**Kick-off: electric scissor lift for the laboratory bench**

Chemistry and test labs raise hotplates, baths and instruments by hand-cranked jacks. With a full vessel on top that is slow and jerky, and it takes both hands. We want a small electric scissor lift that one person can set on any bench and run with one hand.

**What it must do**
- Lift 25 kg set near the middle of the platform.
- Take a hotplate with a 260 x 260 mm base, standing wholly on the platform with nothing projecting under it.
- Go down to 125 mm or less above the bench, and up to 330 mm or more.
- Make a full lift with the load in 45 s or less, up to six times an hour.
- Keep its height with the power off.
- Stay within 1 degree of level with the load's centre up to 25 mm off the middle.
- Move only while the user holds the control, and stop by itself at both ends.

**What it must fit**
- Frame and drive within 400 x 400 mm in plan, loose leads not counted, so that it fits a small fume cupboard.
- 8 kg or less with its power supply, since it is carried from bench to bench.
- Power from a 230 V European wall socket (plug to EN 50075). No part of the lift on the bench may carry more than 60 V DC.
- Dry indoor rooms. It is wiped with a damp cloth.
- It stands free on the bench, with no bolts or clamps.

**Business**
- 1,000 a year.
- Factory cost of 240 euros or less, with tools spread over three years.

Processes and suppliers are open. Please come back with a layout, the load cases behind it, and an honest verdict on each line above.

## Design

## The hard moment is the start from the bottom

I size for 30 kg (294 N), a fifth above the brief, because vessels get overfilled.

A scissor is weakest when flat. With two crosses stacked on each side and a screw drawing their middle joints together, the pull is 2 x load / tan(arm angle). At the lowest working height the arms rise 34.3 mm over 184.8 mm, so the load alone asks 2 x 294 / 0.186 = 3.2 kN. The weight of the moving parts, joint friction and a slight overrun past the switch bring this to an estimated 4.0 kN. Fully raised, the load needs only 0.3 kN.

The raised position has its own load case. The sliding rods have then come 12 mm past the middle toward the motor, so a centred load overhangs them. They carry 294 x 99 / 86.7 = 336 N, and the pivoting rods are pulled the other way with 42 N. With the load's centre 25 mm off, toward a corner away from the motor, the sliding rod carries 294 x 116.7 / 86.7 = 396 N, and the nearer bearing takes about 58% of it, or 230 N. The rails must therefore hold the rods both up and down.

## Layout: two crosses, drawn together at the middle

| Choice | Taken | Loses | Why |
|---|---|---|---|
| Linkage | two crosses a side, 188 mm arms | one cross | To reach 330 mm, even at 75 degrees, it needs 297 mm arms, which span 285 mm when down at 125 mm; with 11 mm for the bearing behind and the drive's 107 mm in front that is 403 mm, over the 400 allowed |
| Place of the screw | between the middle joints | at the base, on the sliding rod | With 25 kg at 125 mm the pull is 2.2 kN; 1.1 kN x 88 mm on the 12 mm rod gives 570 MPa, past its yield, so it would have to be a crossbar with bearings on its ends |
| Motor | worm gear motor, can lying across | in-line gear motor | Only 95 mm is left in front of the bracket; an 88 mm can leaves no room for gears |
| Screw | Tr12x3 | ball screw | It would leave the holding to the worm alone, and costs more |
| Lead | 3 mm | 2 mm | Saves about a tenth of the torque, but the 98 mm travel takes 49 s at 60 rpm |
| Plates | aluminium | steel | Even at 2 mm, which the countersinks need, it adds 1.5 kg to an estimated 7.1 kg, over the 8 kg limit |

Drawing the joints together raises the platform, so the loaded screw is in tension and cannot buckle. The price is that the motor rides up half the stroke, and its leads must hang in loops.

## Turning 4 kN into a motor

The thread's mean diameter is 10.5 mm and its lead angle is 5.2 degrees. At a friction of 0.15, starting takes 4.0 kN x 5.25 mm x 0.25 = 5.2 N m. A worm gear motor of the kind used for powered recliner seats, 8.5 N m stalled and 60 rpm idle, covers that. It is made in large numbers, which the cost target needs, and is meant for short runs, which six lifts an hour are.

At that friction the friction angle is 8.8 degrees, above the lead angle, so the thread holds the load. Freshly greased, at 0.10, it is only 5.9 degrees, so I count on the worm as a second lock.

The can hangs 48 mm below the screw. This is why the base stands on 10 mm feet: the motor's ties clear the bench by 11.7 mm at the lower switch and by 1.7 mm at the slots' ends. Without feet they would strike before the slots' ends stop the rods.

## Keeping 4 kN inside two bars

Each crossbar is pulled in the middle and held at its ends by studs. The motor bar sees 2.0 kN x 88 mm = 176 N m. With the 12 mm bush seat counted right through the bar, 8 x 25 mm of steel is left (833 mm³), so the stress is at most about 211 MPa. C45 bright bar yields at about 400 MPa. The nut bar is 30 mm wide, because its screw bore is 13 mm.

The nut's flange bears on the back of its bar, so its two screws do not carry the pull. A needle thrust bearing rated at 9.2 kN sits on each face of the motor bar.

## Keeping both sides in step

Arms free to turn on their rods would let one side sink while the other rises, by the play in the joints. So each rod is pressed by straight knurls into a left and a right arm. The rods turn in the rails at the motor end. At the other end they run on 22 mm ball bearings along the rails' flat legs. The slots are 0.4 mm clear of the rod above and below, so the bearings carry the load.

Between the arms the rods are 12 mm thick, to twist less. With 30 kg at the lower switch, its centre 25 mm to one side, the four share 294 x 25 x 370 / 175 = 15.5 N m: two arms span 370 mm, and left and right arms stand 175 mm apart on average. Rods of 8 mm throughout would twist by 1.2 degrees and tilt the platform by 370 / 175 times that, or 2.5 degrees. At 12 mm the twist is 0.26 degrees and the tilt 0.56. Play in two rail holes and two bushes, 2 x 0.12 + 2 x 0.04 = 0.32 mm, adds 0.1 degrees at worst. That leaves 0.3 degrees for the jig that sets the arms in step.

## Stopping at the ends

One upper roller meets a limit switch near each end of its travel. The switch opens that direction's relay, and the relay shorts the motor. The other key still backs away. Less than 2 mm of rod travel beyond the switches are hard stops: a ring pinned on the screw at the top, and the slots' ends at the bottom. The ring keeps a stalled motor from loading the raised arms.

Two held keys sit in a wired handset. A plug-in supply gives 29 V, so mains stays at the wall.

## Pieces for 1,000 a year

At this volume the cost target rules out press tools and castings for the frame. I use stock sections, and repeat pieces: one plate serves top and base, and one rod serves all four places. Only the handset gets moulds.

| Piece | Material | Process, and what it asks |
|---|---|---|
| Plates, 300 x 300 x 2.66 | aluminium 5052-H32 | laser cut, countersunk, anodised; metal must remain under the countersinks |
| Rails, 25 x 25 x 3 angle | aluminium 6063-T6 | sawn, slotted, drilled, anodised; round slot ends |
| Switch plates | aluminium 5052-H32 | laser cut, tapped, anodised; level slots for setting |
| Arms, 18 x 7 flat | steel S235 | sawn, drilled and reamed in a jig, chrome plated |
| Centre rivets | steel C10C | turned, zinc plated, tail spread at assembly |
| Rods | steel C45 | turned, knurled, zinc plated |
| Studs | steel C45 | turned, seat ground, blackened |
| Sleeves | aluminium 6063-T6 | sawn from tube, anodised |
| Crossbars | steel C45 | sawn, bored, reamed, painted; wide seats on the compressed face |
| Lead screw | steel C45 | turned, threaded, flats milled, zinc plated; a run-out groove |
| Nut | phosphor bronze | turned; spigot and thread in one chucking |
| Stop ring | steel 11SMnPb30 | turned, cross drilled, blackened |
| Motor bracket | steel DC01, 1.9 mm | laser cut, five bends, painted; corner reliefs |
| Handset shells, keys | ABS | injection moulded; even walls and draft |
| Handset board | FR4 | etched, drilled, soldered |

Bought: gear motor, supply, bearings, lined bushes, switches, relays, leads, feet and fasteners.

## Order of assembly

1. Rivet the crosses; press the studs into the crossbars and fix the nut.
2. Pin the stop ring and castle nut on the screw, fit the motor bar between its thrust bearings, and run the screw into the nut.
3. Press the rods into the left arms and set this side on its studs; then press on the right arms, over their own studs, in a jig that sets width and parallelism.
4. Fit joint screws, sleeves, rails, clips and rollers; then bracket and motor.
5. Screw on base and top, then the limit switches.
6. Close the handset, connect the leads, grease the screw, set the switches and cycle under load.

## Check against the brief

| Target | Verdict |
|---|---|
| 25 kg | To be tested; sized for 30 kg, where starting takes 5.2 of 8.5 N m |
| 260 x 260 mm base | Met: 300 x 300 mm, screws flush |
| 125 mm down, 330 mm up | Up met, down to be checked: 377 and 112 mm at the switches as drawn, and the load cells may raise the platform by 13 mm at most |
| 45 s | To be tested: 33 turns take 33 s idle, an estimated 38 s with 30 kg |
| Six lifts an hour | To be tested; a lift should warm the motor by under 3 K |
| Holds with power off | To be tested: the thread alone needs a friction above 0.09, and fresh grease may come close to that; the worm is the second lock |
| Level within 1 degree, 25 mm off | To be tested: with 30 kg I expect 0.7 degrees, 0.56 from the rods' twist and 0.1 from play; rods of 8 mm throughout would pass 1 degree at about 10 mm to one side |
| Moves only while held, stops at the ends | To be tested; the relays short the motor whenever a key or its limit switch opens |
| 400 x 400 mm | To be checked: 300 x 356 mm as drawn, and the guards must fit in the 44 mm left in depth |
| Stands free on the bench | Met: the feet reach 138 mm from the middle each way, and the load's centre stays within 25 mm |
| 8 kg | To be checked: 7.1 kg as drawn, summed from the pieces; the guards and load cells come on top |
| 230 V socket, 60 V DC on the bench | Met: EN 50075 plug, 29 V |
| Dry room, damp cloth | To be tested; the frame is coated, but screw, bearings and pivots are open |
| 240 euros, 1,000 a year | Not costed; served by stock sections, repeated pieces and the seat-type motor. Before release, quotes at that volume must be added up, with guards, load cells and the moulds spread over 3,000 lifts |

Weak spots, each open until its change is made:
- The linkage is unguarded and can pinch, and only the motor's stall limits the force against an obstacle above. Only the held key protects the user, so the need to keep hands safe is missed. A bellows must close off the linkage, and a fixed guard the space under the motor, within the 44 mm of depth in hand and, together with the load cells, the 0.9 kg. The bellows' folds, the way through it for the motor and leads, and the load cells' seats and circuit have to be worked out. Load cells under the top plate must open the up relay at little more than 30 kg; a current limit that lets the load start would still allow over 4 kN at the top, where the screw lifts with nearly its whole pull and runs more easily than it starts.
- A stalled motor could pull about 8 kN and bring the crossbars to about their yield point. A current limit just above the 3.2 A of the start must hold it to about 5 kN, which is what 5.2 N m pulls on fresh grease.
- If the lower switch stuck shut and the key were held, or if the relay stuck on even with the key released, the motor would bend the rods at the slots' ends. Against the stuck relay, which would also keep the lift moving on a caught hand, a second one in series must cut the motor's supply when the key, its limit switch or the load cells open. Its circuit has to be worked out, so that neither key can hold it in through the other's limit switch. Against the stuck switch, a second lower one in series must open within the 1.6 mm before the slots' ends, with at least 0.3 mm left to stop in; its place is still to be found.
- The screw must be kept greased, or the starting reserve goes. An endurance test under load must yield a greasing interval for the manual.

The model that follows still lacks the guards, the load cells, the second relay, the second lower switch and the current limit. They all hold up its release, the first three because hands are at stake. Of the two relays that run the motor, it shows only the holes in the board.

design.py (build123d, millimetres) builds the pieces and their assembly, and ends with product, the parts list, where each made piece names the folder of its shop programs. Its other words: bodies: what moves as one, the first standing still; joins: how the copies of a body hold; joints: a tree, each at 0 in the pose drawn; stops: copies that meet at the end of a range; loops: pins that close a linkage; couples: gears, screws, belts and cables; followers: pushed along until they touch; cables: drawn only; order: each copy with the way it comes from, and how far; show: about six seconds of the product at work; set: formed after fitting; in_place: wound, tied or threaded where it sits; carries: the load of its use; yearly: how many are made in a year; spec: the ratings, loads, sizes and flows of such a product. Part 1 of 2:

FILE: design.py
"""Motorised laboratory scissor jack: 300 x 300 platform, 112 to 377 above the bench, 30 kg, 29 V.

A worm gear motor turns a greased Tr12x3 screw that draws the two middle crossbars together.
With 30 kg, at rest past the lower limit, the screw pulls 4.0 kN: 5.2 of the motor's 8.5 N m and 3.2 A to start, 4.1 N m and 2.6 A to run.
The motor gives 1.85 N m an ampere above its idle 0.4 A, and its 5.8 ohm hold it to the supply's 5 A peak even when stalled.
The stroke is 33 turns: 33 s empty, 38 s with 30 kg. Thread (lead angle 5.2 degrees) and worm hold the load.
Each key works a relay through its limit switch; when either opens, the relay shorts the motor, and the nut stops within 0.3.
The linkage is unguarded and can pinch, so the drive runs only while a key is held.
"""

from math import atan2, cos, degrees, radians, sin, sqrt, tan

from build123d import *


# Plates and rails
PLATE, PLATE_T, PLATE_R = 300, 2.66, 1.5
BOLT_X, BOLT_Y, BOLT_D, BOLT_L, WASHER_T = 112, 111, 4, 12, 0.8
BOLT_HEAD, BOLT_HEAD_H, M4_CLEAR = 7.5, 2.2, 4.5  # DIN 965
BOLT_SINK = BOLT_D + 2 * BOLT_HEAD_H  # takes the head's whole cone, so that it lies flush
FOOT_D, FOOT_TIP_D, FOOT_H, FOOT_AT = 30, 25.2, 10, 126  # rubber feet under the rails' ends
RAIL_L, RAIL_LEG, RAIL_T = 240, 25, 3
RAIL_X = 98  # inner face of the upright leg
SLOT_W = 8.8

# Rods and rollers
ROD_D, ROD_SEAT_D, ROD_L, ROD_HOLE, ROD_CHAMFER = 8, 7.98, 226, 8.1, 0.5
ROD_MID_D = 12  # between the arms, to twist less; the wrapped lead under the top plate passes 1 above it
CLIP_GROOVE, CLIP_D, CLIP_T, GROOVE_W = 6, 12, 0.7, 0.75  # DIN 6799 size 6
ROLLER_D, ROLLER_RING, ROLLER_W, ROLLER_PLAY = 22, 12.5, 7, 0.2  # ball bearing 608
TUBE_D, TUBE_WALL, TUBE_PLAY = 11, 1.2, 0.5
NYLON_T, RAIL_PLAY = 2.5, 0.4
ROD_H = RAIL_T + ROLLER_D / 2  # from the plate to the rod's axis
CLIP_X = [RAIL_X + RAIL_T + RAIL_PLAY + x for x in (0, GROOVE_W + ROLLER_W + ROLLER_PLAY)]  # where the grooves begin

# Linkage
ARM_PITCH, ARM_W, ARM_T, ARM_END = 188, 18, 7, 9.5
PIN_HOLE, PIN_D, SHIM_T = 10, 9.96, 0.5
BUSH_D, ARM_BUSH_L, SCREW_BUSH_L = 12, 6, 12  # wrapped bushes to ISO 3547, in the arms and the motor bar
RIVET_HEAD, RIVET_HEAD_T, RIVET_TAIL, RIVET_SINK, RIVET_PLAY = 15, 2, 7, 8.4, 0.25
RIVET_TAIL_D, RIVET_DIMPLE = RIVET_TAIL - 0.05, 4.5
BAR_L, BAR_W, BAR_H = 158, 25, 20
NUT_BAR_W, MOTOR_BAR_BORE, NUT_BAR_BORE, SEAT_SINK, SEAT_SPARE = 30, 10.5, 13, 11, 1.5
STUD_SEAT, STUD_PRESS_D, STUD_PLAY = 17, 10.03, 0.35  # a ground seat, pressed into a reamed hole
COLLAR_D, COLLAR_T = 14, 1.5  # the stud is pressed home on its collar
STUD_THREAD, STUD_PITCH, STUD_TAP, STUD_DRILL, JOINT_WASHER_T = 6, 1, 10.5, 13.5, 1.6
STUD_OUT = COLLAR_T + 2 * ARM_T + SHIM_T + STUD_PLAY
INNER_X = BAR_L / 2 + COLLAR_T  # inner faces of the arms
OUTER_X = INNER_X + ARM_T + SHIM_T
KNURL_X = (INNER_X, OUTER_X + ARM_T)  # straight knurls on the rods, DIN 82 RAA 0.5, pressed into the arms' reamed holes
KNURL_D = 8.06  # their teeth stand to 8.25, and are drawn as a plain band
PIVOT_Y = -99
CLOSED, DOWN_LIMIT, HEIGHT, UP_LIMIT = 92, 112, 211, 377  # above the bench: the slots' ends, the lower switch, as drawn, the upper switch
ROD_Z = FOOT_H + PLATE_T + ROD_H


def span(height):
    """Distance between the crossbars at a height of the platform."""
    return sqrt(ARM_PITCH**2 - ((height + FOOT_H) / 2 - ROD_Z) ** 2)


MID_Z, TOP_ROD_Z = (HEIGHT + FOOT_H) / 2, HEIGHT - PLATE_T - ROD_H
SLIDE_Y = PIVOT_Y + span(HEIGHT)
ARM_ANGLE = degrees(atan2(MID_Z - ROD_Z, span(HEIGHT)))
UP_LIMIT_Y, DOWN_LIMIT_Y, CLOSED_Y = (round(PIVOT_Y + span(h), 1) for h in (UP_LIMIT, DOWN_LIMIT, CLOSED))  # of the sliding rods

# Lead screw, Tr12x3 to DIN 103; places are measured from its motor end
SCREW_D, LEAD, FLANK, SCREW_ROOT, ROOT_W = 12, 3, 15, 8.5, 1
SCREW_L, SCREW_OUT = 319, 99  # SCREW_OUT: from its motor end to the middle of the motor bar
JOURNAL_D, END_THREAD, END_PITCH, COLLAR_PITCH = 9.96, 10, 1.5, 1.75  # M10 end and M12 collar thread
END_THREAD_L, COLLAR_THREAD_TO, TR_FROM, RUNOUT, RUNOUT_D = 82, 153, 185, 4, 8.4
DRIVE_FLATS, DRIVE_L, DOME_DEPTH = 7.5, 37, 12  # the dome nut locks on the screw's tip, and the wheel's hub floats 1.5 each way
RING_D, RING_BORE, RING_T, RING_AT, RING_CHAMFER = 26, 12.1, 4, 160, 0.5
RING_HUB_D, RING_L, RING_PIN_AT, CROSS_PIN_D, CROSS_PIN_L = 17, 9, 6.5, 3, 16  # spring pins to ISO 8752
THRUST_D, RACE_T, NEEDLE_D = 24, 2.75, 2  # AXK 1024 between two LS 1024 races
THRUST_W = 2 * RACE_T + NEEDLE_D
SHOULDER = SCREW_OUT + BAR_W / 2 + THRUST_W
CASTLE_HEX, CASTLE_H, CASTLE_D, CASTLE_SLOT, CASTLE_PIN_AT = 10, 15, 16, 3.5, 12  # DIN 935 M12: its pin fixes the screw's place
CROSS_PINS_AT = (SHOULDER + CASTLE_PIN_AT, RING_AT + RING_PIN_AT)
NUT_D, NUT_L, NUT_BORE, NUT_MAJOR, NUT_ROOT_W = 18, 17, 9, 12.5, 1.1
NUT_FLANGE, NUT_FLANGE_T, NUT_BOLT_X, SPIGOT_SEAT, SPIGOT_D, SPIGOT_L = 38, 5, 14, 16, 15.95, 3
NUT_TAP, NUT_DRILL, BRACKET_TAP, BRACKET_DRILL = 9, 12, 11, 14
SCREW_Y = PIVOT_Y - SCREW_OUT
RAISED_Y = SCREW_Y + RING_AT + RING_L + NUT_BAR_W / 2  # the nut bar meets the ring, 1.6 past the upper switch
SLOT_SPARE = 0.8  # the slots run on past that, so a stalled motor doesn't bend the raised arms

# Motor bracket, about the screw's axis; its depth runs from the front face to the crossbar
SHEET, BEND_R = 1.9, 1.9
BRACKET_W, BRACKET_DEPTH, BRACKET_TOP, BRACKET_BOTTOM, BRACKET_GAP = 70, 43, 15, -14, 0.6
FLANGE_X, FLANGE_BOLT_X, BRACKET_BORE, CLINCH_HOLE = 56, 46, 14, 5.4
FLANGE_BOLT_D, FLANGE_HOLE, FLANGE_WASHER_T = 5, 5.5, 1
POST_L = 14
EARS = [(-27, 7), (27, -7)]

# Gear motor, about the wheel's axis; depths run outward from the back of its ears
GEARBOX_D, GEARBOX_BACK, GEARBOX_FRONT, EAR_D, EAR_T = 48, -5, 21, 11, 11
HUB_D, HUB_BACK, HUB_FRONT, HUB_RIM = 24, -6, 16, 29
WORM_DROP, WORM_Z, CAN_D = 26, (HUB_BACK + HUB_FRONT) / 2, 44  # its ties clear the bench by 11.7 at the lower switch, and 1.7 at the slots' ends
CAN_FLATS, CAN_FROM, CAN_L, CAN_FLANGE = 41, -24, 88, 3.5
TIE_W, TIE_T, TIE_X, WRAP_D = 4.8, 1.3, (-67, -61.5), 6
TAG_DROP, TAG_Z = WORM_DROP + 16, (-6, 6)

# Limit switches, 20 x 10 with a long lever, which stands upright across the path of the upper right roller
LIMIT_L, LIMIT_H, LIMIT_T, LIMIT_BELOW, LIMIT_PITCH, LIMIT_HOLE = 19.8, 10.2, 6.4, 2.9, 9.5, 2.35  # case
LIMIT_HX, LIMIT_HY, LIMIT_REACH, LIMIT_WIDE, LIMIT_STRIP = -8.6, 7.6, 40, 3.6, 0.5  # lever
LIMIT_LIFT, LIMIT_TRIP, LIMIT_STOP, LIMIT_PX, LIMIT_PD = 12.5, 5, 2, -2.5, 2  # its slope at rest, where it switches and fully pressed; its plunger
LIMIT_TX, LIMIT_TERM_W, LIMIT_TERM_L, LIMIT_TERM_T, LIMIT_EYE = (-8, 0.8, 8), 3.2, 6.4, 0.5, 1.6  # terminals
WIRE_HOLE, WIRE_HOLE_Y, WIRE_HOLE_H, WIRE_CLIP_BORE = 5, -54, 7.5, 3

# Their plates: x runs on from where the rod trips the switch, and y = 0 is the top plate's underside
HOLDER_T, HOLDER_R, HOLDER_WASHER_T, SPACER_L = 3.04, 1.5, 0.8, 10  # each stands off the rail on spacers, and guards the switch behind it
HOLDER_SLOT, HOLDER_SET = 3.2, 1  # M3 screws in level slots fix its height; it is set by 1 either way along the travel
HOLDER_CORNERS = [(7, -10.5), (35, -10.5), (35, -22), (26, -22), (26, -51), (7, -51)]
HOLDER_BOLTS = [(18, -16), (29, -16)]
LIMIT_DROP, LIMIT_WASHER_T = 41, 0.5  # met head-on, the lever has 1.9 of overtravel, more than is left to either stop
LIMIT_X = round(LIMIT_HY + (ROLLER_D + LIMIT_STRIP) / 2 / cos(radians(LIMIT_TRIP)) + (LIMIT_DROP - LIMIT_HX - ROD_H) * tan(radians(LIMIT_TRIP)), 1)
LIMIT_BOLTS = [(LIMIT_X, s * LIMIT_PITCH / 2 - LIMIT_DROP) for s in (-1, 1)]
TRIPS = ((UP_LIMIT_Y, -1), (DOWN_LIMIT_Y, 1))  # where each switch trips, and the way the rod is then going

# Handset: x runs toward its lead, z = 0 is its underside
HAND_L, HAND_W, HAND_END_R, HAND_CORNER, HAND_H = 160, 48, 38, 7, 22
CROWN_R, CROWN_RUN, CROWN_DROP = 82, 120, 4.2  # the face's radius across; it falls so far in so long a run
WALL, DRAFT, SEAM_Z, LAP, STEP = 2, 2, 10, 1, 1.2
PAD_X, PAD_L, PAD_W, PAD_END_W, STRIP_W, RECESS = -30, 43, 25, 13, 7, 0.4
DISH = (60, 31, 16)  # the shallow recess round the keys: length, width, width of its ends
KEY_GAP, KEY_PROUD, KEY_X = 0.25, 1, 12
KEY_WALL, KEY_RIM, KEY_FREE = 1.8, 1.2, 0.3  # the rim lies so far under the upper shell
SOCKET_W, SOCKET_BORE, SOCKET_L, SOCKET_CORE = 5.8, 3.76, 2.7, 2.8  # pressed on the switch's square head
CORD_HOLE, LED_D = 7, 3
BOARD_L, BOARD_W, BOARD_T, BOARD_R, BOARD_Z, BOARD_HOLE = 124, 34, 1.6, 2, 8.5, 2.4
BOSSES = [(x, y) for x in (-56, 56) for y in (-11, 11)]
BOSS_D, PILOT, WELL_D, WELL_DEPTH = 4.6, 1.7, 4.8, BOARD_Z - WALL
TACT_W, TACT_BODY_H, TACT_H, TACT_HEAD, PLUNGER_D, PLUNGER_H, KEY_TRAVEL = 12, 3.5, 7.3, 3.8, 6.8, 4.3, 0.3
TACT_PITCH, TACT_PIN, TACT_HOLE, LED_PITCH, LED_HOLE = (12.5, 5), (0.3, 1, 3.5), 1.3, 2.54, 0.9
RELAY_X, COIL_Y, CONTACT_Y, COIL_HOLE, CONTACT_HOLE = (6, 26.5), (-9.25, -13), (2, 7, 12), 1, 1.3  # Finder 34.51, lying flat
WIRE_PADS, WIRE_PAD_HOLE = [(46, y) for y in (7.5, 2.5, -2.5, -7.5)], 1.5  # plus, motor A, motor B, minus
LIMIT_PADS, LIMIT_PAD_HOLE = [(46, -13), (42, -13)], 1  # to the upper and the lower limit switch
BOARD_TOP = BOARD_Z + BOARD_T
KEY_Z = BOARD_TOP + TACT_H  # underside of the keys
TACTS = [Location((PAD_X + s * KEY_X, 0, BOARD_TOP)) for s in (-1, 1)]

# Adapter: x runs toward its lead; its plug is a Europlug to EN 50075
ADAPTER_L, ADAPTER_W, ADAPTER_H, HEAD_D, HEAD_H, HEAD_X, PLUG_X = 101, 55, 31, 43, 14, -29, -34
PLUG_W, PLUG_T, PLUG_H, MAINS_PIN_D, MAINS_PIN_L, MAINS_SLEEVE, MAINS_PITCH = 35.3, 13.7, 18, 4, 19, 10, 19

# Harness
JUNCTION_L, MOTOR_PLUG_L, POWER_PLUG_L, RELIEF_L, ADAPTER_RELIEF_L = 34, 79, 53, 19, 21

ON_FLOOR = (Align.CENTER, Align.CENTER, Align.MIN)
HANGING = (Align.CENTER, Align.CENTER, Align.MAX)


def facing(at, way, x_dir=None):
    """A place whose z points the given way."""
    return Location(Plane(at, x_dir or ((0, 1, 0) if way[0] else (1, 0, 0)), way))


def turned(*outline):
    """A solid of revolution about z, from (diameter, z) corners."""
    with BuildPart() as body:
        with BuildSketch(Plane.XZ):
            Polygon(*[(d / 2, z) for d, z in outline], align=None)
        revolve(axis=Axis.Z)
    return body.part


def drilled(d, depth, tapped=None):
    """The room of a blind hole that runs down from z = 0; tapped: (thread, its depth)."""
    mouth = [(tapped[0], 0), (tapped[0], -tapped[1]), (d, -tapped[1])] if tapped else [(d, 0)]
    return turned((0, 0), *mouth, (d, -depth), (0, -depth - d / 2 / tan(radians(59))))


def drill_for(reamer):
    """The stock drill that goes before a reamer."""
    return reamer - (0.2 if reamer <= 13 else 0.5)


def reamed(d, length):
    """The room of a reamed seat for a piece of that length."""
    return drilled(drill_for(d), length + SEAT_SPARE, (d, length + SEAT_SPARE - 0.05))


def make_ring(bore, outside, thickness):
    with BuildPart() as ring:
        with BuildSketch():
            Circle(outside / 2)
            Circle(bore / 2, mode=Mode.SUBTRACT)
        extrude(amount=thickness)
    return ring.part


# Frame


def make_plate():
    with BuildPart() as plate:
        with BuildSketch():
            RectangleRounded(PLATE, PLATE, PLATE_R)
        extrude(amount=PLATE_T)
        with Locations((0, 0, PLATE_T)), GridLocations(2 * BOLT_X, 2 * BOLT_Y, 2, 2):
            CounterSinkHole(M4_CLEAR / 2, BOLT_SINK / 2, counter_sink_angle=90)
    return plate.part


SLOT_ENDS = (RAISED_Y - SLOT_SPARE + (SLOT_W - ROD_D) / 2, CLOSED_Y - (SLOT_W - ROD_D) / 2)
HOLDER_TAPS = [(y + ahead * x, -drop) for y, ahead in TRIPS for x, drop in HOLDER_BOLTS]


def rail(side, switches=False):
    """An angle with its heel on the y axis and its flat leg toward side * x."""
    with BuildPart() as angle:
        with BuildSketch(Plane.XZ):
            with Locations((side * RAIL_LEG / 2, RAIL_T / 2)):
                Rectangle(RAIL_LEG, RAIL_T)
            with Locations((side * RAIL_T / 2, RAIL_LEG / 2)):
                Rectangle(RAIL_T, RAIL_LEG)
        extrude(amount=RAIL_L / 2, both=True)
        with BuildSketch(Plane.YZ):
            SlotCenterPoint((sum(SLOT_ENDS) / 2, ROD_H), (SLOT_ENDS[1], ROD_H), SLOT_W)
            with Locations((PIVOT_Y, ROD_H)):
                Circle(ROD_HOLE / 2)
            if switches:
                with Locations(*HOLDER_TAPS):
                    Circle(3 / 2)
                with Locations((WIRE_HOLE_Y, WIRE_HOLE_H)):
                    Circle(WIRE_HOLE / 2)
        extrude(amount=side * RAIL_T, mode=Mode.SUBTRACT)
        with Locations(*[(side * (BOLT_X - RAIL_X), y, 0) for y in (-BOLT_Y, BOLT_Y)]):
            Hole(M4_CLEAR / 2)
    return angle.part


def make_left_rail():
    return rail(-1)


def make_right_rail():
    return rail(1)


def make_switch_rail():
    return rail(-1, switches=True)


def make_switch_plate():
    with BuildPart() as plate:
        with BuildSketch() as outline:
            Polygon(*HOLDER_CORNERS[::-1], align=None)
            fillet(outline.vertices(), HOLDER_R)
            with Locations(*HOLDER_BOLTS):
                SlotCenterToCenter(2 * HOLDER_SET, HOLDER_SLOT, mode=Mode.SUBTRACT)
            with Locations(*LIMIT_BOLTS):
                Circle(2 / 2, mode=Mode.SUBTRACT)
        extrude(amount=HOLDER_T / 2, both=True)
    return plate.part


def arm(centre_hole):
    """A flat bar along x, with the rod's seat at -x and the seat of the stud's bush at +x."""
    with BuildPart() as bar:
        with BuildSketch():
            Rectangle(ARM_PITCH + 2 * ARM_END, ARM_W)
            for x, d in ((-ARM_PITCH / 2, ROD_D), (0, centre_hole), (ARM_PITCH / 2, BUSH_D)):
                with Locations((x, 0)):
                    Circle(d / 2, mode=Mode.SUBTRACT)
        extrude(amount=ARM_T)
    return bar.part


def make_inner_arm():
    return arm(BUSH_D)


def make_outer_arm():
    with BuildPart() as bar:
        add(arm(RIVET_TAIL))
        with Locations((0, 0, ARM_T)):
            CounterSinkHole(RIVET_TAIL / 2, RIVET_SINK / 2, counter_sink_angle=90)
    return bar.part


RIVET_SHOULDER = ARM_T + SHIM_T + RIVET_PLAY


def make_rivet():
    """A shoulder rivet as set: z = 0 is the shoulder, and the tail is spread into the outer arm's countersink."""
    under_head, top = -RIVET_SHOULDER, -RIVET_SHOULDER - RIVET_HEAD_T
    return turned((0, top), (RIVET_HEAD, top), (RIVET_HEAD, under_head), (PIN_D, under_head), (PIN_D, 0),
                  (RIVET_TAIL_D, 0), (RIVET_TAIL_D, ARM_T - (RIVET_SINK - RIVET_TAIL_D) / 2), (RIVET_SINK, ARM_T),
                  (RIVET_DIMPLE, ARM_T), (0, ARM_T - RIVET_DIMPLE / 3))


def make_rod():
    """Its knurls fix a left and a right arm square and in step, which keeps the platform level.
    Its ends are turned to pass the arms, run in the rails and slip into the rollers."""
    with BuildPart() as rod:
        Cylinder(ROD_SEAT_D / 2, ROD_L)
        chamfer(rod.edges().filter_by(GeomType.CIRCLE), ROD_CHAMFER)
        Cylinder(ROD_D / 2, 2 * KNURL_X[0])
        Cylinder(ROD_MID_D / 2, 2 * INNER_X - TUBE_PLAY)
        with Locations(*[(0, 0, s * sum(KNURL_X) / 2) for s in (-1, 1)]):
            Cylinder(KNURL_D / 2, KNURL_X[1] - KNURL_X[0])
        with Locations(*[(0, 0, s * (x + GROOVE_W / 2) - GROOVE_W / 2) for x in CLIP_X for s in (-1, 1)]):
            add(make_ring(CLIP_GROOVE, ROD_D + 1, GROOVE_W), mode=Mode.SUBTRACT)
    return rod.part


SLEEVE_L = RAIL_X - INNER_X - ARM_T - TUBE_PLAY


def make_sleeve():
    return make_ring(TUBE_D - 2 * TUBE_WALL, TUBE_D, SLEEVE_L)

# Screw drive


def crossbar(width, bore, seat, face, bolt_x, hole):
    """A bar along x with a stud's seat in each end and the screw's bore along y.
    The wider seat and two tapped holes lie in the face that the load compresses."""
    with BuildPart() as bar:
        Box(BAR_L, width, BAR_H)
        Cylinder(bore / 2, width, rotation=(90, 0, 0), mode=Mode.SUBTRACT)
        add(facing((0, face * width / 2, 0), (0, face, 0)) * reamed(*seat), mode=Mode.SUBTRACT)
        for s in (-1, 1):
            with Locations(facing((s * BAR_L / 2, 0, 0), (s, 0, 0))):
                add(reamed(PIN_HOLE, STUD_SEAT), mode=Mode.SUBTRACT)
                Cone(0, SEAT_SINK / 2, SEAT_SINK / 2, align=HANGING, mode=Mode.SUBTRACT)
            add(facing((s * bolt_x, face * width / 2, 0), (0, face, 0)) * hole, mode=Mode.SUBTRACT)
    return bar.part


def make_motor_bar():
    return crossbar(BAR_W, MOTOR_BAR_BORE, (BUSH_D, SCREW_BUSH_L), -1, FLANGE_BOLT_X, drilled(4.2, BRACKET_DRILL, (FLANGE_BOLT_D, BRACKET_TAP)))


def make_nut_bar():
    return crossbar(NUT_BAR_W, NUT_BAR_BORE, (SPIGOT_SEAT, SPIGOT_L), 1, NUT_BOLT_X, drilled(3.3, NUT_DRILL, (4, NUT_TAP)))

def make_stud():
    """z = 0 is the crossbar's end face; the arms turn between the collar and the joint washer."""
    with BuildPart() as stud:
        add(turned((0, -STUD_SEAT), (STUD_PRESS_D - 0.6, -STUD_SEAT), (STUD_PRESS_D, 1 - STUD_SEAT), (STUD_PRESS_D, 0), (COLLAR_D, 0),
                   (COLLAR_D, COLLAR_T), (PIN_D, COLLAR_T), (PIN_D, STUD_OUT - 0.2), (PIN_D - 0.4, STUD_OUT), (0, STUD_OUT)))
        with Locations((0, 0, STUD_OUT)):
            add(drilled(STUD_THREAD - STUD_PITCH, STUD_DRILL, (STUD_THREAD, STUD_TAP)), mode=Mode.SUBTRACT)
    return stud.part


def groove_turn(root_d, root_w, mouth_d):
    """One right-hand turn of a trapezoidal groove, starting on +x at z = 0."""
    mouth_w = root_w + abs(mouth_d - root_d) * tan(radians(FLANK))
    with BuildPart() as turn:
        with BuildSketch(Plane.XZ):
            Polygon((root_d / 2, -root_w / 2), (mouth_d / 2, -mouth_w / 2), (mouth_d / 2, mouth_w / 2), (root_d / 2, root_w / 2), align=None)
        sweep(path=Edge.make_helix(LEAD, LEAD, root_d / 2), is_frenet=True)
    return turn.part


def make_lead_screw():
    with BuildPart() as screw:
        add(turned((0, 0), (END_THREAD - 2, 0), (END_THREAD, 1), (END_THREAD, END_THREAD_L), (JOURNAL_D, END_THREAD_L), (JOURNAL_D, SHOULDER),
                   (SCREW_D, SHOULDER + 1), (SCREW_D, TR_FROM - RUNOUT), (RUNOUT_D, TR_FROM - RUNOUT),
                   (RUNOUT_D, TR_FROM), (SCREW_D, TR_FROM), (SCREW_D, SCREW_L - 1.5), (SCREW_D - 3, SCREW_L), (0, SCREW_L)))
        with Locations(*[(0, s * (DRIVE_FLATS + END_THREAD) / 2, 0) for s in (-1, 1)]):
            Box(2 * END_THREAD, END_THREAD, DRIVE_L, align=ON_FLOOR, mode=Mode.SUBTRACT)
        with Locations(*[(0, 0, z) for z in CROSS_PINS_AT]):
            Cylinder(CROSS_PIN_D / 2, 2 * SCREW_D, rotation=(0, 90, 0), mode=Mode.SUBTRACT)
        with Locations(*[(0, 0, z) for z in range(TR_FROM - LEAD, SCREW_L + LEAD, LEAD)]):
            add(groove_turn(SCREW_ROOT, ROOT_W, SCREW_D + 0.4), mode=Mode.SUBTRACT)
    return screw.part


def make_lead_nut():
    """z = 0 is the face that bears on the back of the nut bar; the spigot centres it there."""
    with BuildPart() as nut:
        with BuildSketch():
            Circle(NUT_FLANGE / 2)
            Rectangle(NUT_FLANGE, BAR_H, mode=Mode.INTERSECT)
            with GridLocations(2 * NUT_BOLT_X, 0, 2, 1):
                Circle(M4_CLEAR / 2, mode=Mode.SUBTRACT)
        extrude(amount=NUT_FLANGE_T)
        Cylinder(NUT_D / 2, NUT_L, align=ON_FLOOR)
        Cylinder(SPIGOT_D / 2, SPIGOT_L, align=HANGING)
        Hole(NUT_BORE / 2)
        with Locations(*[(0, 0, z) for z in range(-SPIGOT_L - LEAD, NUT_L + LEAD, LEAD)]):
            add(groove_turn(NUT_MAJOR, NUT_ROOT_W, NUT_BORE - 0.4), mode=Mode.SUBTRACT)
    return nut.part


def make_grease_ring():
    # Pinned on the screw as the nut bar's upper stop
    with BuildPart() as ring:
        add(make_ring(RING_BORE, RING_D, RING_T))
        chamfer(ring.edges().filter_by(GeomType.CIRCLE).group_by(SortBy.RADIUS)[-1], RING_CHAMFER)
        add(make_ring(RING_BORE, RING_HUB_D, RING_L))
        with Locations((0, 0, RING_PIN_AT)):
            Cylinder(CROSS_PIN_D / 2, RING_D, rotation=(0, 90, 0), mode=Mode.SUBTRACT)
    return ring.part


def make_bracket():
    """A folded box. z = 0 is its front face, +z runs to the crossbar and y points down."""
    half, outer = BRACKET_W / 2, BEND_R + SHEET
    front_top = BRACKET_TOP - outer
    with BuildPart() as box:
        with BuildSketch(Plane.XZ.offset(BRACKET_BOTTOM)):  # front, sides and flanges: a hat section
            with BuildLine():
                FilletPolyline((-FLANGE_X, BRACKET_DEPTH - SHEET / 2), (SHEET / 2 - half, BRACKET_DEPTH - SHEET / 2), (SHEET / 2 - half, SHEET / 2),
                               (half - SHEET / 2, SHEET / 2), (half - SHEET / 2, BRACKET_DEPTH - SHEET / 2), (FLANGE_X, BRACKET_DEPTH - SHEET / 2),
                               radius=BEND_R + SHEET / 2)
            trace(line_width=SHEET)
        extrude(amount=BRACKET_TOP - SHEET - BRACKET_GAP - BRACKET_BOTTOM)
        with Locations((0, -front_top, 0)):  # the corner reliefs
            Box(BRACKET_W, outer, outer + SHEET, align=(Align.CENTER, Align.MAX, Align.MIN), mode=Mode.SUBTRACT)
        with Locations((0, 0, BRACKET_DEPTH)):  # the flanges are as high as the crossbar
            with BuildSketch(Plane.XY.offset(BRACKET_DEPTH), mode=Mode.PRIVATE) as trim:
                Rectangle(2 * FLANGE_X, 4 * BRACKET_TOP)
                Rectangle(2 * FLANGE_X, BAR_H, mode=Mode.SUBTRACT)
        extrude(trim.sketch, amount=-outer - SHEET, mode=Mode.SUBTRACT)
        with BuildSketch(Plane.YZ):  # the lid's bend
            with Locations((-front_top, outer)):
                Circle(outer)
                Circle(BEND_R, mode=Mode.SUBTRACT)
                Rectangle(outer, outer, align=(Align.MAX, Align.MAX), mode=Mode.INTERSECT)
            with Locations((-BRACKET_TOP, outer)):
                Rectangle(SHEET, SHEET, align=(Align.MIN, Align.MIN))
        extrude(amount=half - outer, both=True)
        with Locations((0, -BRACKET_TOP, outer + SHEET)):  # the lid
            Box(BRACKET_W, SHEET, BRACKET_DEPTH - outer - SHEET, align=(Align.CENTER, Align.MIN, Align.MIN))
        with BuildSketch():
            Circle(BRACKET_BORE / 2)
            with Locations(*[(x, -z) for x, z in EARS]):
                Circle(CLINCH_HOLE / 2)
        extrude(amount=SHEET, mode=Mode.SUBTRACT)
        with GridLocations(2 * FLANGE_BOLT_X, 0, 2, 1):
            Hole(FLANGE_HOLE / 2)
    return box.part


# Handset


def hand_outline(inset):
    with BuildSketch() as outline:
        Rectangle(HAND_L - HAND_END_R, HAND_W - 2 * inset)
        with GridLocations(HAND_L - 2 * HAND_END_R, 0, 2, 1):
            Circle(HAND_END_R - inset)
        Rectangle(2 * HAND_L, HAND_W - 2 * inset, mode=Mode.INTERSECT)
        fillet(outline.vertices().filter_by(lambda v: abs(v.Y) > 1), HAND_CORNER - inset)
    return outline.sketch


def crown(lift):
    """All that lies under the handset's domed face, raised by lift; the dome's top is at the keys."""
    middle = Plane((PAD_X, 0, HAND_H - CROWN_R), (1, 0, 0), (0, 0, -1))
    ends = [(s * CROWN_RUN, CROWN_R + lift - CROWN_DROP) for s in (-1, 1)]
    with BuildPart() as dome:
        with BuildSketch(middle):
            with BuildLine():
                Bezier(ends[0], (0, CROWN_R + lift + CROWN_DROP), ends[1])
                Polyline(ends[0], (-CROWN_RUN, 0), (CROWN_RUN, 0), ends[1])
            make_face()
        revolve(axis=Axis(middle.origin, middle.x_dir))
    return dome.part


def barrel(length, width, end_width):
    """The keypad's outline: straight ends and bulging sides."""
    with BuildSketch() as outline:
        with BuildLine():
            for s in (-1, 1):
                ThreePointArc((-length / 2, s * end_width / 2), (0, s * width / 2), (length / 2, s * end_width / 2))
                Line((s * length / 2, -end_width / 2), (s * length / 2, end_width / 2))
        make_face()
    return outline.sketch


def key_outline(grow):
    """The key on the +x side of the keypad's middle, grown all round."""
    with BuildSketch() as outline:
        add(barrel(PAD_L + 2 * grow, PAD_W + 2 * grow, PAD_END_W + grow))
        with Locations((STRIP_W / 2 - min(grow, KEY_RIM / 2), 0)):
            Rectangle(PAD_L, PAD_L, align=(Align.MIN, Align.CENTER), mode=Mode.INTERSECT)
        fillet(outline.vertices(), max(1 + grow, 0.6))
    return outline.sketch


def domed(outline, z, draft, lift):
    """A drafted prism from z up to the handset's dome."""
    with BuildPart() as prism:
        extrude(Pos(0, 0, z) * outline, amount=HAND_H + 2 - z, taper=draft, dir=(0, 0, 1))
        add(crown(lift), mode=Mode.INTERSECT)
    return prism.part


def upper_shell_body():
    with BuildPart() as dish:
        extrude(Pos(PAD_X, 0, HAND_H - 2 * WALL) * barrel(*DISH), amount=3 * WALL, dir=(0, 0, 1))
        add(crown(-RECESS), mode=Mode.SUBTRACT)
    with BuildSketch() as strip:  # the bridge between the keys
        RectangleRounded(STRIP_W, PAD_W, 0.5)
    with BuildPart() as body:
        add(domed(hand_outline(0), SEAM_Z, DRAFT, 0))
        fillet(body.faces().filter_by(GeomType.REVOLUTION).edges(), 0.8)
        add(dish.part, mode=Mode.SUBTRACT)
        add(domed(Pos(PAD_X, 0) * strip.sketch, HAND_H - WALL, 1, KEY_PROUD))
    return body.part


def make_upper_shell():
    with BuildPart() as room:
        add(domed(hand_outline(WALL), SEAM_Z, DRAFT, -WALL))
        fillet(room.faces().filter_by(GeomType.REVOLUTION).edges(), WALL / 3)
        extrude(Pos(0, 0, SEAM_Z) * hand_outline(STEP - 0.1), amount=LAP + 0.1, dir=(0, 0, 1))
    with BuildPart() as bosses:
        with Locations(*[(x, y, BOARD_TOP) for x, y in BOSSES]):
            Cone(BOSS_D / 2, BOSS_D / 2 + 0.2, HAND_H - BOARD_TOP, align=ON_FLOOR)
            Cone(PILOT / 2 + 0.08, PILOT / 2 - 0.12, HAND_H - BOARD_TOP, align=ON_FLOOR, mode=Mode.SUBTRACT)
        add(crown(-WALL / 2), mode=Mode.INTERSECT)
    with BuildPart() as shell:
        add(upper_shell_body())
        add(room.part, mode=Mode.SUBTRACT)
        add(bosses.part)
        for turn in (0, 180):
            extrude(Location((PAD_X, 0, KEY_Z), (0, 0, turn)) * key_outline(KEY_GAP), amount=3 * WALL, taper=1, dir=(0, 0, 1), mode=Mode.SUBTRACT)
        with Locations((PAD_X, 0)):
            Hole(LED_D / 2 + 0.1)
        with Locations(facing((HAND_L / 2, 0, SEAM_Z), (1, 0, 0))):
            Cylinder(CORD_HOLE / 2, 4 * WALL, mode=Mode.SUBTRACT)
    return shell.part


def lower_shell_body():
    with BuildPart() as body:
        extrude(Pos(0, 0, SEAM_Z + LAP) * hand_outline(STEP), amount=SEAM_Z + LAP, taper=DRAFT, dir=(0, 0, -1))
        fillet(body.faces().sort_by(Axis.Z)[0].edges(), WALL)
        with Locations(*BOSSES):
            Cone(WELL_D / 2 + 0.15, WELL_D / 2, WELL_DEPTH, align=ON_FLOOR, mode=Mode.SUBTRACT)
    return body.part


def make_lower_shell():
    with BuildPart() as room:
        extrude(Pos(0, 0, SEAM_Z + LAP) * hand_outline(STEP + WALL), amount=SEAM_Z + LAP - WALL, taper=DRAFT, dir=(0, 0, -1))
        fillet(room.faces().sort_by(Axis.Z)[0].edges(), WALL / 2)
        with Locations(*BOSSES):
            Cone(WELL_D / 2 + 1.6, WELL_D / 2 + 1.35, BOARD_Z, align=ON_FLOOR, mode=Mode.SUBTRACT)
        with Locations(*[(PAD_X, y) for y in (-BOARD_W / 3, BOARD_W / 3)]):  # posts that back the board under the keys
            Cone(1.25, 1, BOARD_Z, align=ON_FLOOR, mode=Mode.SUBTRACT)
    with BuildPart() as shell:
        add(lower_shell_body())
        add(room.part, mode=Mode.SUBTRACT)
        with Locations(*BOSSES):
            Hole(BOARD_HOLE / 2)
        with BuildSketch(Plane.YZ.offset(HAND_L / 2)):
            with Locations((0, SEAM_Z + CORD_HOLE / 2)):
                SlotCenterToCenter(CORD_HOLE, CORD_HOLE, rotation=90)
        extrude(amount=-3 * WALL, mode=Mode.SUBTRACT)
    return shell.part


def key_body():
    with BuildPart() as body:
        add(domed(Pos(PAD_X, 0) * key_outline(0), KEY_Z, 1, KEY_PROUD))
        fillet(body.faces().sort_by(Axis.Z)[-1].edges(), 0.4)
        add(domed(Pos(PAD_X, 0) * key_outline(KEY_RIM), KEY_Z, 1, -WALL - KEY_FREE))
    return body.part


def make_key():
    """A hollow cap whose rim lies under the upper shell; its socket sits on the switch's square head, which guides it."""
    with BuildPart() as room:
        add(domed(Pos(PAD_X, 0) * key_outline(-KEY_WALL), KEY_Z, 1, KEY_PROUD - KEY_WALL))
        fillet(room.faces().sort_by(Axis.Z)[-1].edges(), KEY_WALL / 4)
    with BuildPart() as socket:
        mouth, length = Location((PAD_X + KEY_X, 0, KEY_Z - SOCKET_L)), HAND_H - KEY_Z + SOCKET_L
        with BuildSketch(mouth):
            Rectangle(SOCKET_W, SOCKET_W)
        extrude(amount=length, taper=-1)
        with Locations(mouth):
            Box(SOCKET_BORE, SOCKET_BORE, SOCKET_L, align=ON_FLOOR, mode=Mode.SUBTRACT)
            Cone(SOCKET_CORE / 2, SOCKET_CORE / 2 - 0.15, length, align=ON_FLOOR, mode=Mode.SUBTRACT)
    with BuildPart() as key:
        add(key_body())
        add(room.part, mode=Mode.SUBTRACT)
        add(socket.part)
    return key.part


TACT_HOLES = [tuple((place * pin).position)[:2] for place in TACTS for pin in GridLocations(*TACT_PITCH, 2, 2)]
COIL_HOLES, CONTACT_HOLES = ([(x, y) for x in RELAY_X for y in row] for row in (COIL_Y, CONTACT_Y))
LED_HOLES = [(PAD_X, s * LED_PITCH / 2) for s in (-1, 1)]


def make_board():
    with BuildPart() as board:
        with BuildSketch():
            RectangleRounded(BOARD_L, BOARD_W, BOARD_R)
            for places, d in ((BOSSES, BOARD_HOLE), (TACT_HOLES, TACT_HOLE), (LED_HOLES, LED_HOLE), (COIL_HOLES, COIL_HOLE),
                              (CONTACT_HOLES, CONTACT_HOLE), (WIRE_PADS, WIRE_PAD_HOLE), (LIMIT_PADS, LIMIT_PAD_HOLE)):
                with Locations(*places):
                    Circle(d / 2, mode=Mode.SUBTRACT)
        extrude(amount=BOARD_T)
    return board.part


# Bought: fasteners and bearings


def cross_recess(size, top):
    with BuildPart() as recess:
        with BuildSketch(Plane.XY.offset(top)):
            Rectangle(size, size / 5)
            Rectangle(size / 5, size)
        extrude(amount=-size / 2)
        with Locations((0, 0, top)):
            Cone(size / 6, size / 2, size / 2, align=HANGING, mode=Mode.INTERSECT)
    return recess.part


def make_pan_screw(d, length, head, height):
    with BuildPart() as screw:
        add(turned((0, -length), (0.76 * d, -length), (d, 0.12 * d - length), (d, 0), (head, 0), (head, height), (0, height)))
        fillet(screw.faces().sort_by(Axis.Z)[-1].edges(), height / 2)
        add(cross_recess(head / 2, height), mode=Mode.SUBTRACT)
    return screw.part


def make_flush_screw():
    with BuildPart() as screw:
        add(turned((0, -BOLT_L), (BOLT_D - 1, -BOLT_L), (BOLT_D, 0.5 - BOLT_L), (BOLT_D, -BOLT_HEAD_H),
                   (BOLT_HEAD, (BOLT_HEAD - BOLT_SINK) / 2), (BOLT_HEAD, 0), (0, 0)))
        add(cross_recess(4.4, 0), mode=Mode.SUBTRACT)
    return screw.part


def make_cap_screw(d, length, head, key):
    with BuildPart() as screw:
        add(turned((0, -length), (0.76 * d, -length), (d, 0.12 * d - length), (d, 0), (head, 0), (head, 0.9 * d), (0.9 * head, d), (0, d)))
        with BuildSketch(Plane.XY.offset(d)):
            RegularPolygon(key / 2, 6, major_radius=False)
        extrude(amount=-0.55 * d, mode=Mode.SUBTRACT)
    return screw.part


def make_nut(d, flats, height, collar=0):
    with BuildPart() as nut:
        with BuildSketch():
            RegularPolygon(flats / 2, 6, major_radius=False)
        extrude(amount=height)
        add(turned((0, 0), (flats, 0), (1.2 * flats, flats / 13), (1.2 * flats, height - flats / 13), (flats, height), (0, height)), mode=Mode.INTERSECT)
        if collar:
            add(turned((0, height), (0.94 * flats, height), (0.94 * flats, height + collar / 2), (0.8 * flats, height + collar), (0, height + collar)))
        Hole(d / 2)
    return nut.part


def make_dome_nut():
    hexagon, hollow, dome_r = 8, DOME_DEPTH, 7.6
    with BuildPart() as nut:
        add(make_nut(END_THREAD, 16, hexagon))
        with Locations((0, 0, hexagon)):
            Cylinder(dome_r, hollow + 0.4 - hexagon, align=ON_FLOOR)
        with Locations((0, 0, hollow + 0.4)):
            Sphere(dome_r, arc_size1=0, align=ON_FLOOR)
        Cylinder(END_THREAD / 2, hollow, align=ON_FLOOR, mode=Mode.SUBTRACT)
    return nut.part


def make_castle_nut():
    with BuildPart() as nut:
        add(make_nut(SCREW_D, 18, CASTLE_HEX))
        add(make_ring(SCREW_D, CASTLE_D, CASTLE_H))
        with Locations((0, 0, CASTLE_HEX)), PolarLocations(0, 3, angular_range=180):
            Box(2 * CASTLE_D, CASTLE_SLOT, CASTLE_H, align=ON_FLOOR, mode=Mode.SUBTRACT)
    return nut.part


def make_cross_pin():
    """Along x, with its slot toward the load."""
    with BuildPart() as pin:
        with BuildSketch(Plane.YZ):
            Circle(CROSS_PIN_D / 2)
            Circle(CROSS_PIN_D / 2 - 0.6, mode=Mode.SUBTRACT)
            Rectangle(0.36, CROSS_PIN_D, align=(Align.CENTER, Align.MIN), mode=Mode.SUBTRACT)
        extrude(amount=CROSS_PIN_L / 2, both=True)
    return pin.part


def make_foot():
    return turned((0, -FOOT_H), (FOOT_TIP_D, -FOOT_H), (FOOT_D, 0), (0, 0))


def make_clinch_nut():
    return turned((4, -0.9), (CLINCH_HOLE, -0.9), (CLINCH_HOLE, 0), (7.9, 0), (7.9, 2), (4, 2))


def make_clip():
    with BuildPart() as clip:
        add(make_ring(CLIP_GROOVE, CLIP_D, CLIP_T))
        with BuildSketch():
            Polygon((1.2, -2.6), (CLIP_D / 2, -3.4), (CLIP_D / 2, 3.4), (1.2, 2.6), align=None)
        extrude(amount=CLIP_T, mode=Mode.SUBTRACT)
    return clip.part


def make_roller():
    with BuildPart() as ring:
        add(make_ring(ROLLER_RING + 0.1, ROLLER_D, ROLLER_W))
        chamfer(ring.edges().filter_by(GeomType.CIRCLE).group_by(SortBy.RADIUS)[-1], 0.3)
        with Locations((0, 0, 0), (0, 0, ROLLER_W - 0.4)):  # the shields lie below the ring's faces
            Cylinder(ROLLER_D / 2 - 1.5, 0.4, align=ON_FLOOR, mode=Mode.SUBTRACT)
    return ring.part


def make_thrust_race():
    """The race that stays with the crossbar, with the needle cage on it."""
    with BuildPart() as race:
        add(make_ring(END_THREAD + 0.3, THRUST_D, RACE_T))
        add(make_ring(END_THREAD + 0.3, THRUST_D - 2, RACE_T + NEEDLE_D))
    return race.part


# Bought: gear motor


def can_outline(grow):
    """The can's section: its flats face +z and -z of the gear motor."""
    with BuildSketch() as outline:
        Circle(CAN_D / 2 + grow)
        Rectangle(2 * CAN_D, CAN_FLATS + 2 * grow, mode=Mode.INTERSECT)
        fillet(outline.vertices().filter_by(lambda v: abs(v.Y) > 1), 5 + grow)
    return outline.sketch


def on_worm(x):
    """A plane across the worm's axis that looks toward the can's end."""
    return Plane((x, -WORM_DROP, WORM_Z), (0, -1, 0), (-1, 0, 0))

def make_gearbox():
    radius = GEARBOX_D / 2
    with BuildPart() as box:
        with BuildSketch(Plane.XY.offset(GEARBOX_BACK)):
            Circle(radius)
            Polygon((-radius + 1, -7), (-radius + 1, -WORM_DROP - 12), (14, -WORM_DROP - 12), (20, -WORM_DROP), (20, -7), align=None)
        extrude(amount=GEARBOX_FRONT - GEARBOX_BACK)
        fillet(box.faces().sort_by(Axis.Z)[-1].edges(), 1.5)
        with BuildSketch(Plane.XY.offset(GEARBOX_BACK + 3)):  # the joint of the cover
            Circle(radius + 1)
            Circle(radius - 0.4, mode=Mode.SUBTRACT)
            split(bisect_by=Plane.XZ, keep=Keep.BOTTOM)
        extrude(amount=0.5, mode=Mode.SUBTRACT)
        with Locations((0, 0, GEARBOX_BACK)), PolarLocations(radius - 1, 1, 118):  # the cover screw's boss
            Cylinder(3.6, GEARBOX_FRONT - GEARBOX_BACK - 1, align=ON_FLOOR)
        for x, y in EARS:
            with BuildSketch(Plane.XY.rotated((0, 0, degrees(atan2(y, x))))):
                with Locations((sqrt(x * x + y * y), 0)):
                    Circle(EAR_D / 2)
                    Polygon((EAR_D / 4, 0.43 * EAR_D), (-EAR_D, 1.1 * EAR_D), (-EAR_D, -1.1 * EAR_D), (EAR_D / 4, -0.43 * EAR_D), align=None)
            extrude(amount=EAR_T)
        with BuildSketch(on_worm(CAN_FROM)) as seat:  # the can's flange
            add(can_outline(0.3))
        extrude(amount=-CAN_FLANGE)
        extrude(seat.sketch, amount=CAN_L, mode=Mode.SUBTRACT)
        with Locations((0, 0, GEARBOX_FRONT)):
            Cylinder(HUB_RIM / 2 + 1, 0.6, align=ON_FLOOR)
        with Locations((0, 0, HUB_FRONT)):
            Cylinder(HUB_RIM / 2 - 0.5, GEARBOX_D, align=ON_FLOOR, mode=Mode.SUBTRACT)
        Hole(HUB_D / 2 + 0.05)
        with Locations(*EARS):
            Hole(M4_CLEAR / 2)
            Cylinder(4.2, GEARBOX_D, align=HANGING, mode=Mode.SUBTRACT)
        with Locations(*[(x, y, EAR_T) for x, y in EARS]):
            Cylinder(4.2, GEARBOX_D, align=ON_FLOOR, mode=Mode.SUBTRACT)
    return box.part

def make_motor_can():
    with BuildPart() as can:
        with BuildSketch(on_worm(CAN_FROM)):
            add(can_outline(0))
        extrude(amount=CAN_L)
        end = on_worm(CAN_FROM - CAN_L)
        with BuildSketch(end):  # the end cap lies inside the rim, which is staked over it
            add(can_outline(-1.2))
            with PolarLocations(CAN_D / 2 - 2, 6, 30):
                Rectangle(6, 6)
        extrude(amount=-1, mode=Mode.SUBTRACT)
        with BuildSketch(Plane(end.origin, end.z_dir, end.y_dir)):  # the rear bearing's seat
            with BuildLine():
                Polyline((4, 8.3), (2, 9), (2, 11), (0.5, 11.5), (0.5, 14), (-1, 14.5), (-1, 0), (14, 0))
                Bezier((14, 0), (14, 5), (11, 6.5), (4, 8.3))
            make_face()
        revolve(axis=Axis(end.origin, end.z_dir))
        with Locations((CAN_FROM - 3, -WORM_DROP, WORM_Z + CAN_FLATS / 2)):  # the staking slit by the flange
            Box(1.5, 14, 2, mode=Mode.SUBTRACT)
    return can.part


def make_motor_tags():
    with BuildPart() as tags:
        with Locations(*[(CAN_FROM + CAN_FLANGE, -TAG_DROP, WORM_Z + z) for z in TAG_Z]):
            Box(6, 0.5, 2.8, align=(Align.MIN, Align.CENTER, Align.CENTER))
    return tags.part


def make_wheel_hub():
    with BuildPart() as hub:
        with BuildSketch(Plane.XY.offset(HUB_BACK)):
            Circle(HUB_D / 2)
        extrude(amount=HUB_FRONT - HUB_BACK)
        with BuildSketch(Plane.XY.offset(HUB_BACK)):
            Circle(END_THREAD / 2 + 0.05)
            Rectangle(HUB_D, DRIVE_FLATS + 0.06, mode=Mode.INTERSECT)
        extrude(amount=HUB_FRONT - HUB_BACK, mode=Mode.SUBTRACT)
    return hub.part


def make_cable_tie():
    """Round the can and the wrapped lead, which lies on the can's back flat."""
    with BuildPart() as tie:
        with BuildSketch():
            for grow, mode in ((TIE_T, Mode.ADD), (0, Mode.SUBTRACT)):
                add(can_outline(grow), mode=mode)
                with Locations((0, -CAN_FLATS / 2)):
                    SlotCenterToCenter(WRAP_D, WRAP_D + 2 * grow, rotation=90, mode=mode)
            with Locations((-5, CAN_FLATS / 2 + TIE_T + 1.5)):
                RectangleRounded(6, 4.5, 0.8)
        extrude(amount=TIE_W / 2, both=True)
    return tie.part


# Bought: switches and leads


def make_limit_case():
    top = LIMIT_H - LIMIT_BELOW
    with BuildPart() as case:
        with Locations((0, top - LIMIT_H / 2, LIMIT_T / 2)):
            Box(LIMIT_L, LIMIT_H, LIMIT_T)
        chamfer(case.edges().filter_by(Axis.Z), 0.4)
        with Locations((-LIMIT_PITCH / 2, 0, LIMIT_T / 2), (LIMIT_PITCH / 2, 0, LIMIT_T / 2)):
            Cylinder(LIMIT_HOLE / 2, LIMIT_T, mode=Mode.SUBTRACT)
        with Locations((LIMIT_PX, top - 1.4, LIMIT_T / 2)):
            Box(LIMIT_PD + 0.9, 2.8, LIMIT_PD + 0.1, mode=Mode.SUBTRACT)  # the plunger's guide
        with Locations((LIMIT_HX, LIMIT_HY, LIMIT_T / 2)):
            Cylinder(0.65, LIMIT_WIDE + 0.2, mode=Mode.SUBTRACT)  # groove for the lever's hinge
        with BuildSketch(Plane.XY.offset(LIMIT_T - 1.2)):
            with Locations((0, top - LIMIT_H / 2)):
                Rectangle(LIMIT_L, LIMIT_H)
                Rectangle(LIMIT_L - 0.4, LIMIT_H - 0.4, mode=Mode.SUBTRACT)
        extrude(amount=0.15, mode=Mode.SUBTRACT)  # joint of case and cover
    return case.part


def make_limit_lever():
    under = (LIMIT_PX - LIMIT_HX) * tan(radians(LIMIT_LIFT)) + LIMIT_HY  # the lever's height over the plunger
    foot = LIMIT_H - LIMIT_BELOW - 1
    with BuildPart() as lever:
        with Locations(Location((LIMIT_HX, LIMIT_HY, LIMIT_T / 2), (0, 0, LIMIT_LIFT))):
            Cylinder(0.6, LIMIT_WIDE)  # rolled end, the hinge
            with Locations((LIMIT_REACH / 2, 0, 0)):
                Box(LIMIT_REACH, LIMIT_STRIP, LIMIT_WIDE)
        with Locations(Location((LIMIT_PX, (under - 0.1 + foot) / 2, LIMIT_T / 2), (90, 0, 0))):
            Cylinder(LIMIT_PD / 2, under - 0.1 - foot)  # the plunger, which follows the lever
    return lever.part


def make_limit_terminals():
    with BuildPart() as tabs:
        with Locations(*[(x, -LIMIT_BELOW - LIMIT_TERM_L / 2, LIMIT_T / 2) for x in LIMIT_TX]):
            Box(LIMIT_TERM_T, LIMIT_TERM_L, LIMIT_TERM_W)
        if LIMIT_EYE:
            with Locations(*[Location((x, -LIMIT_BELOW - LIMIT_TERM_L + 2.2, LIMIT_T / 2), (0, 90, 0)) for x in LIMIT_TX]):
                Cylinder(LIMIT_EYE / 2, 2, mode=Mode.SUBTRACT)
    return tabs.part


def make_grommet():
    bore, lip = WIRE_HOLE - 2, WIRE_HOLE + 2
    return turned((bore, -1), (lip, -1), (lip, 0), (WIRE_HOLE, 0), (WIRE_HOLE, RAIL_T), (lip, RAIL_T), (lip, RAIL_T + 1), (bore, RAIL_T + 1))


def make_cable_clip(bore):
    """A self-adhesive clip hanging from z = 0, with the lead along x."""
    with BuildPart() as clip:
        Box(12, bore + 5, 1, align=HANGING)
        with BuildSketch(Plane.YZ):
            with Locations((0, -1 - bore / 2)):
                RectangleRounded(bore + 2, bore + 2, bore / 2)
                Circle(bore / 2, mode=Mode.SUBTRACT)
                Rectangle(bore / 3, bore, align=(Align.CENTER, Align.MAX), mode=Mode.SUBTRACT)
        extrude(amount=4, both=True)
    return clip.part


def make_tact_case():
    with BuildPart() as case:
        Box(TACT_W, TACT_W, TACT_BODY_H, align=ON_FLOOR)
        with Locations((0, 0, TACT_BODY_H)):
            Hole(PLUNGER_D / 2 + 0.1, 1.3)
        with Locations((0, 0, 1)):
            with GridLocations(0, TACT_PITCH[1], 1, 2):
                Box(TACT_PITCH[0] + TACT_PIN[0], TACT_PIN[1], TACT_PIN[0], align=ON_FLOOR)
            with GridLocations(*TACT_PITCH, 2, 2):
                Box(TACT_PIN[0], TACT_PIN[1], TACT_PIN[2] + 1, align=HANGING)
    return case.part


def make_tact_plunger():
    with BuildPart() as plunger:
        with Locations((0, 0, PLUNGER_H)):
            Cylinder(PLUNGER_D / 2, 1.6, align=HANGING)
            Box(TACT_HEAD, TACT_HEAD, TACT_H - PLUNGER_H, align=ON_FLOOR)
    return plunger.part


def make_led():
    """z = 0 is the top of the board."""
    tip = HAND_H + KEY_PROUD - BOARD_TOP
    with BuildPart() as led:
        add(turned((0, tip - 5.2), (3.8, tip - 5.2), (3.8, tip - 4.2), (LED_D, tip - 4.2), (LED_D, tip), (0, tip)))
        fillet(led.faces().sort_by(Axis.Z)[-1].edges(), 1.2)
        with Locations((0, 0, -3)), GridLocations(0, LED_PITCH, 1, 2):
            Box(0.5, 0.5, tip - 2, align=ON_FLOOR)
    return led.part


def ribbed(root_d, tip_d, start, end, ribs):
    """Corners of a tapering bend relief with grooves between its ribs."""
    step = (end - start) / ribs
    corners = []
    for k in range(ribs):
        d, z = root_d + (tip_d - root_d) * k / (ribs - 1), start + k * step
        corners += [(d - 1.8, z), (d - 1.8, z + step / 3), (d, z + step / 3), (d, z + step)]
    return corners


def make_strain_relief():
    """z = 0 is the handset's end face; the shells close in the groove behind it."""
    neck = -STEP - WALL - 0.7
    return turned((0, neck - 1.5), (10.5, neck - 1.5), (10.5, neck), (CORD_HOLE, neck), (CORD_HOLE, 0), (11.5, 0), (11.5, 2.5), (9.5, 2.5), (8.5, 9.5),
                  *ribbed(8.5, 7.6, 9.5, RELIEF_L, 3), (0, RELIEF_L))
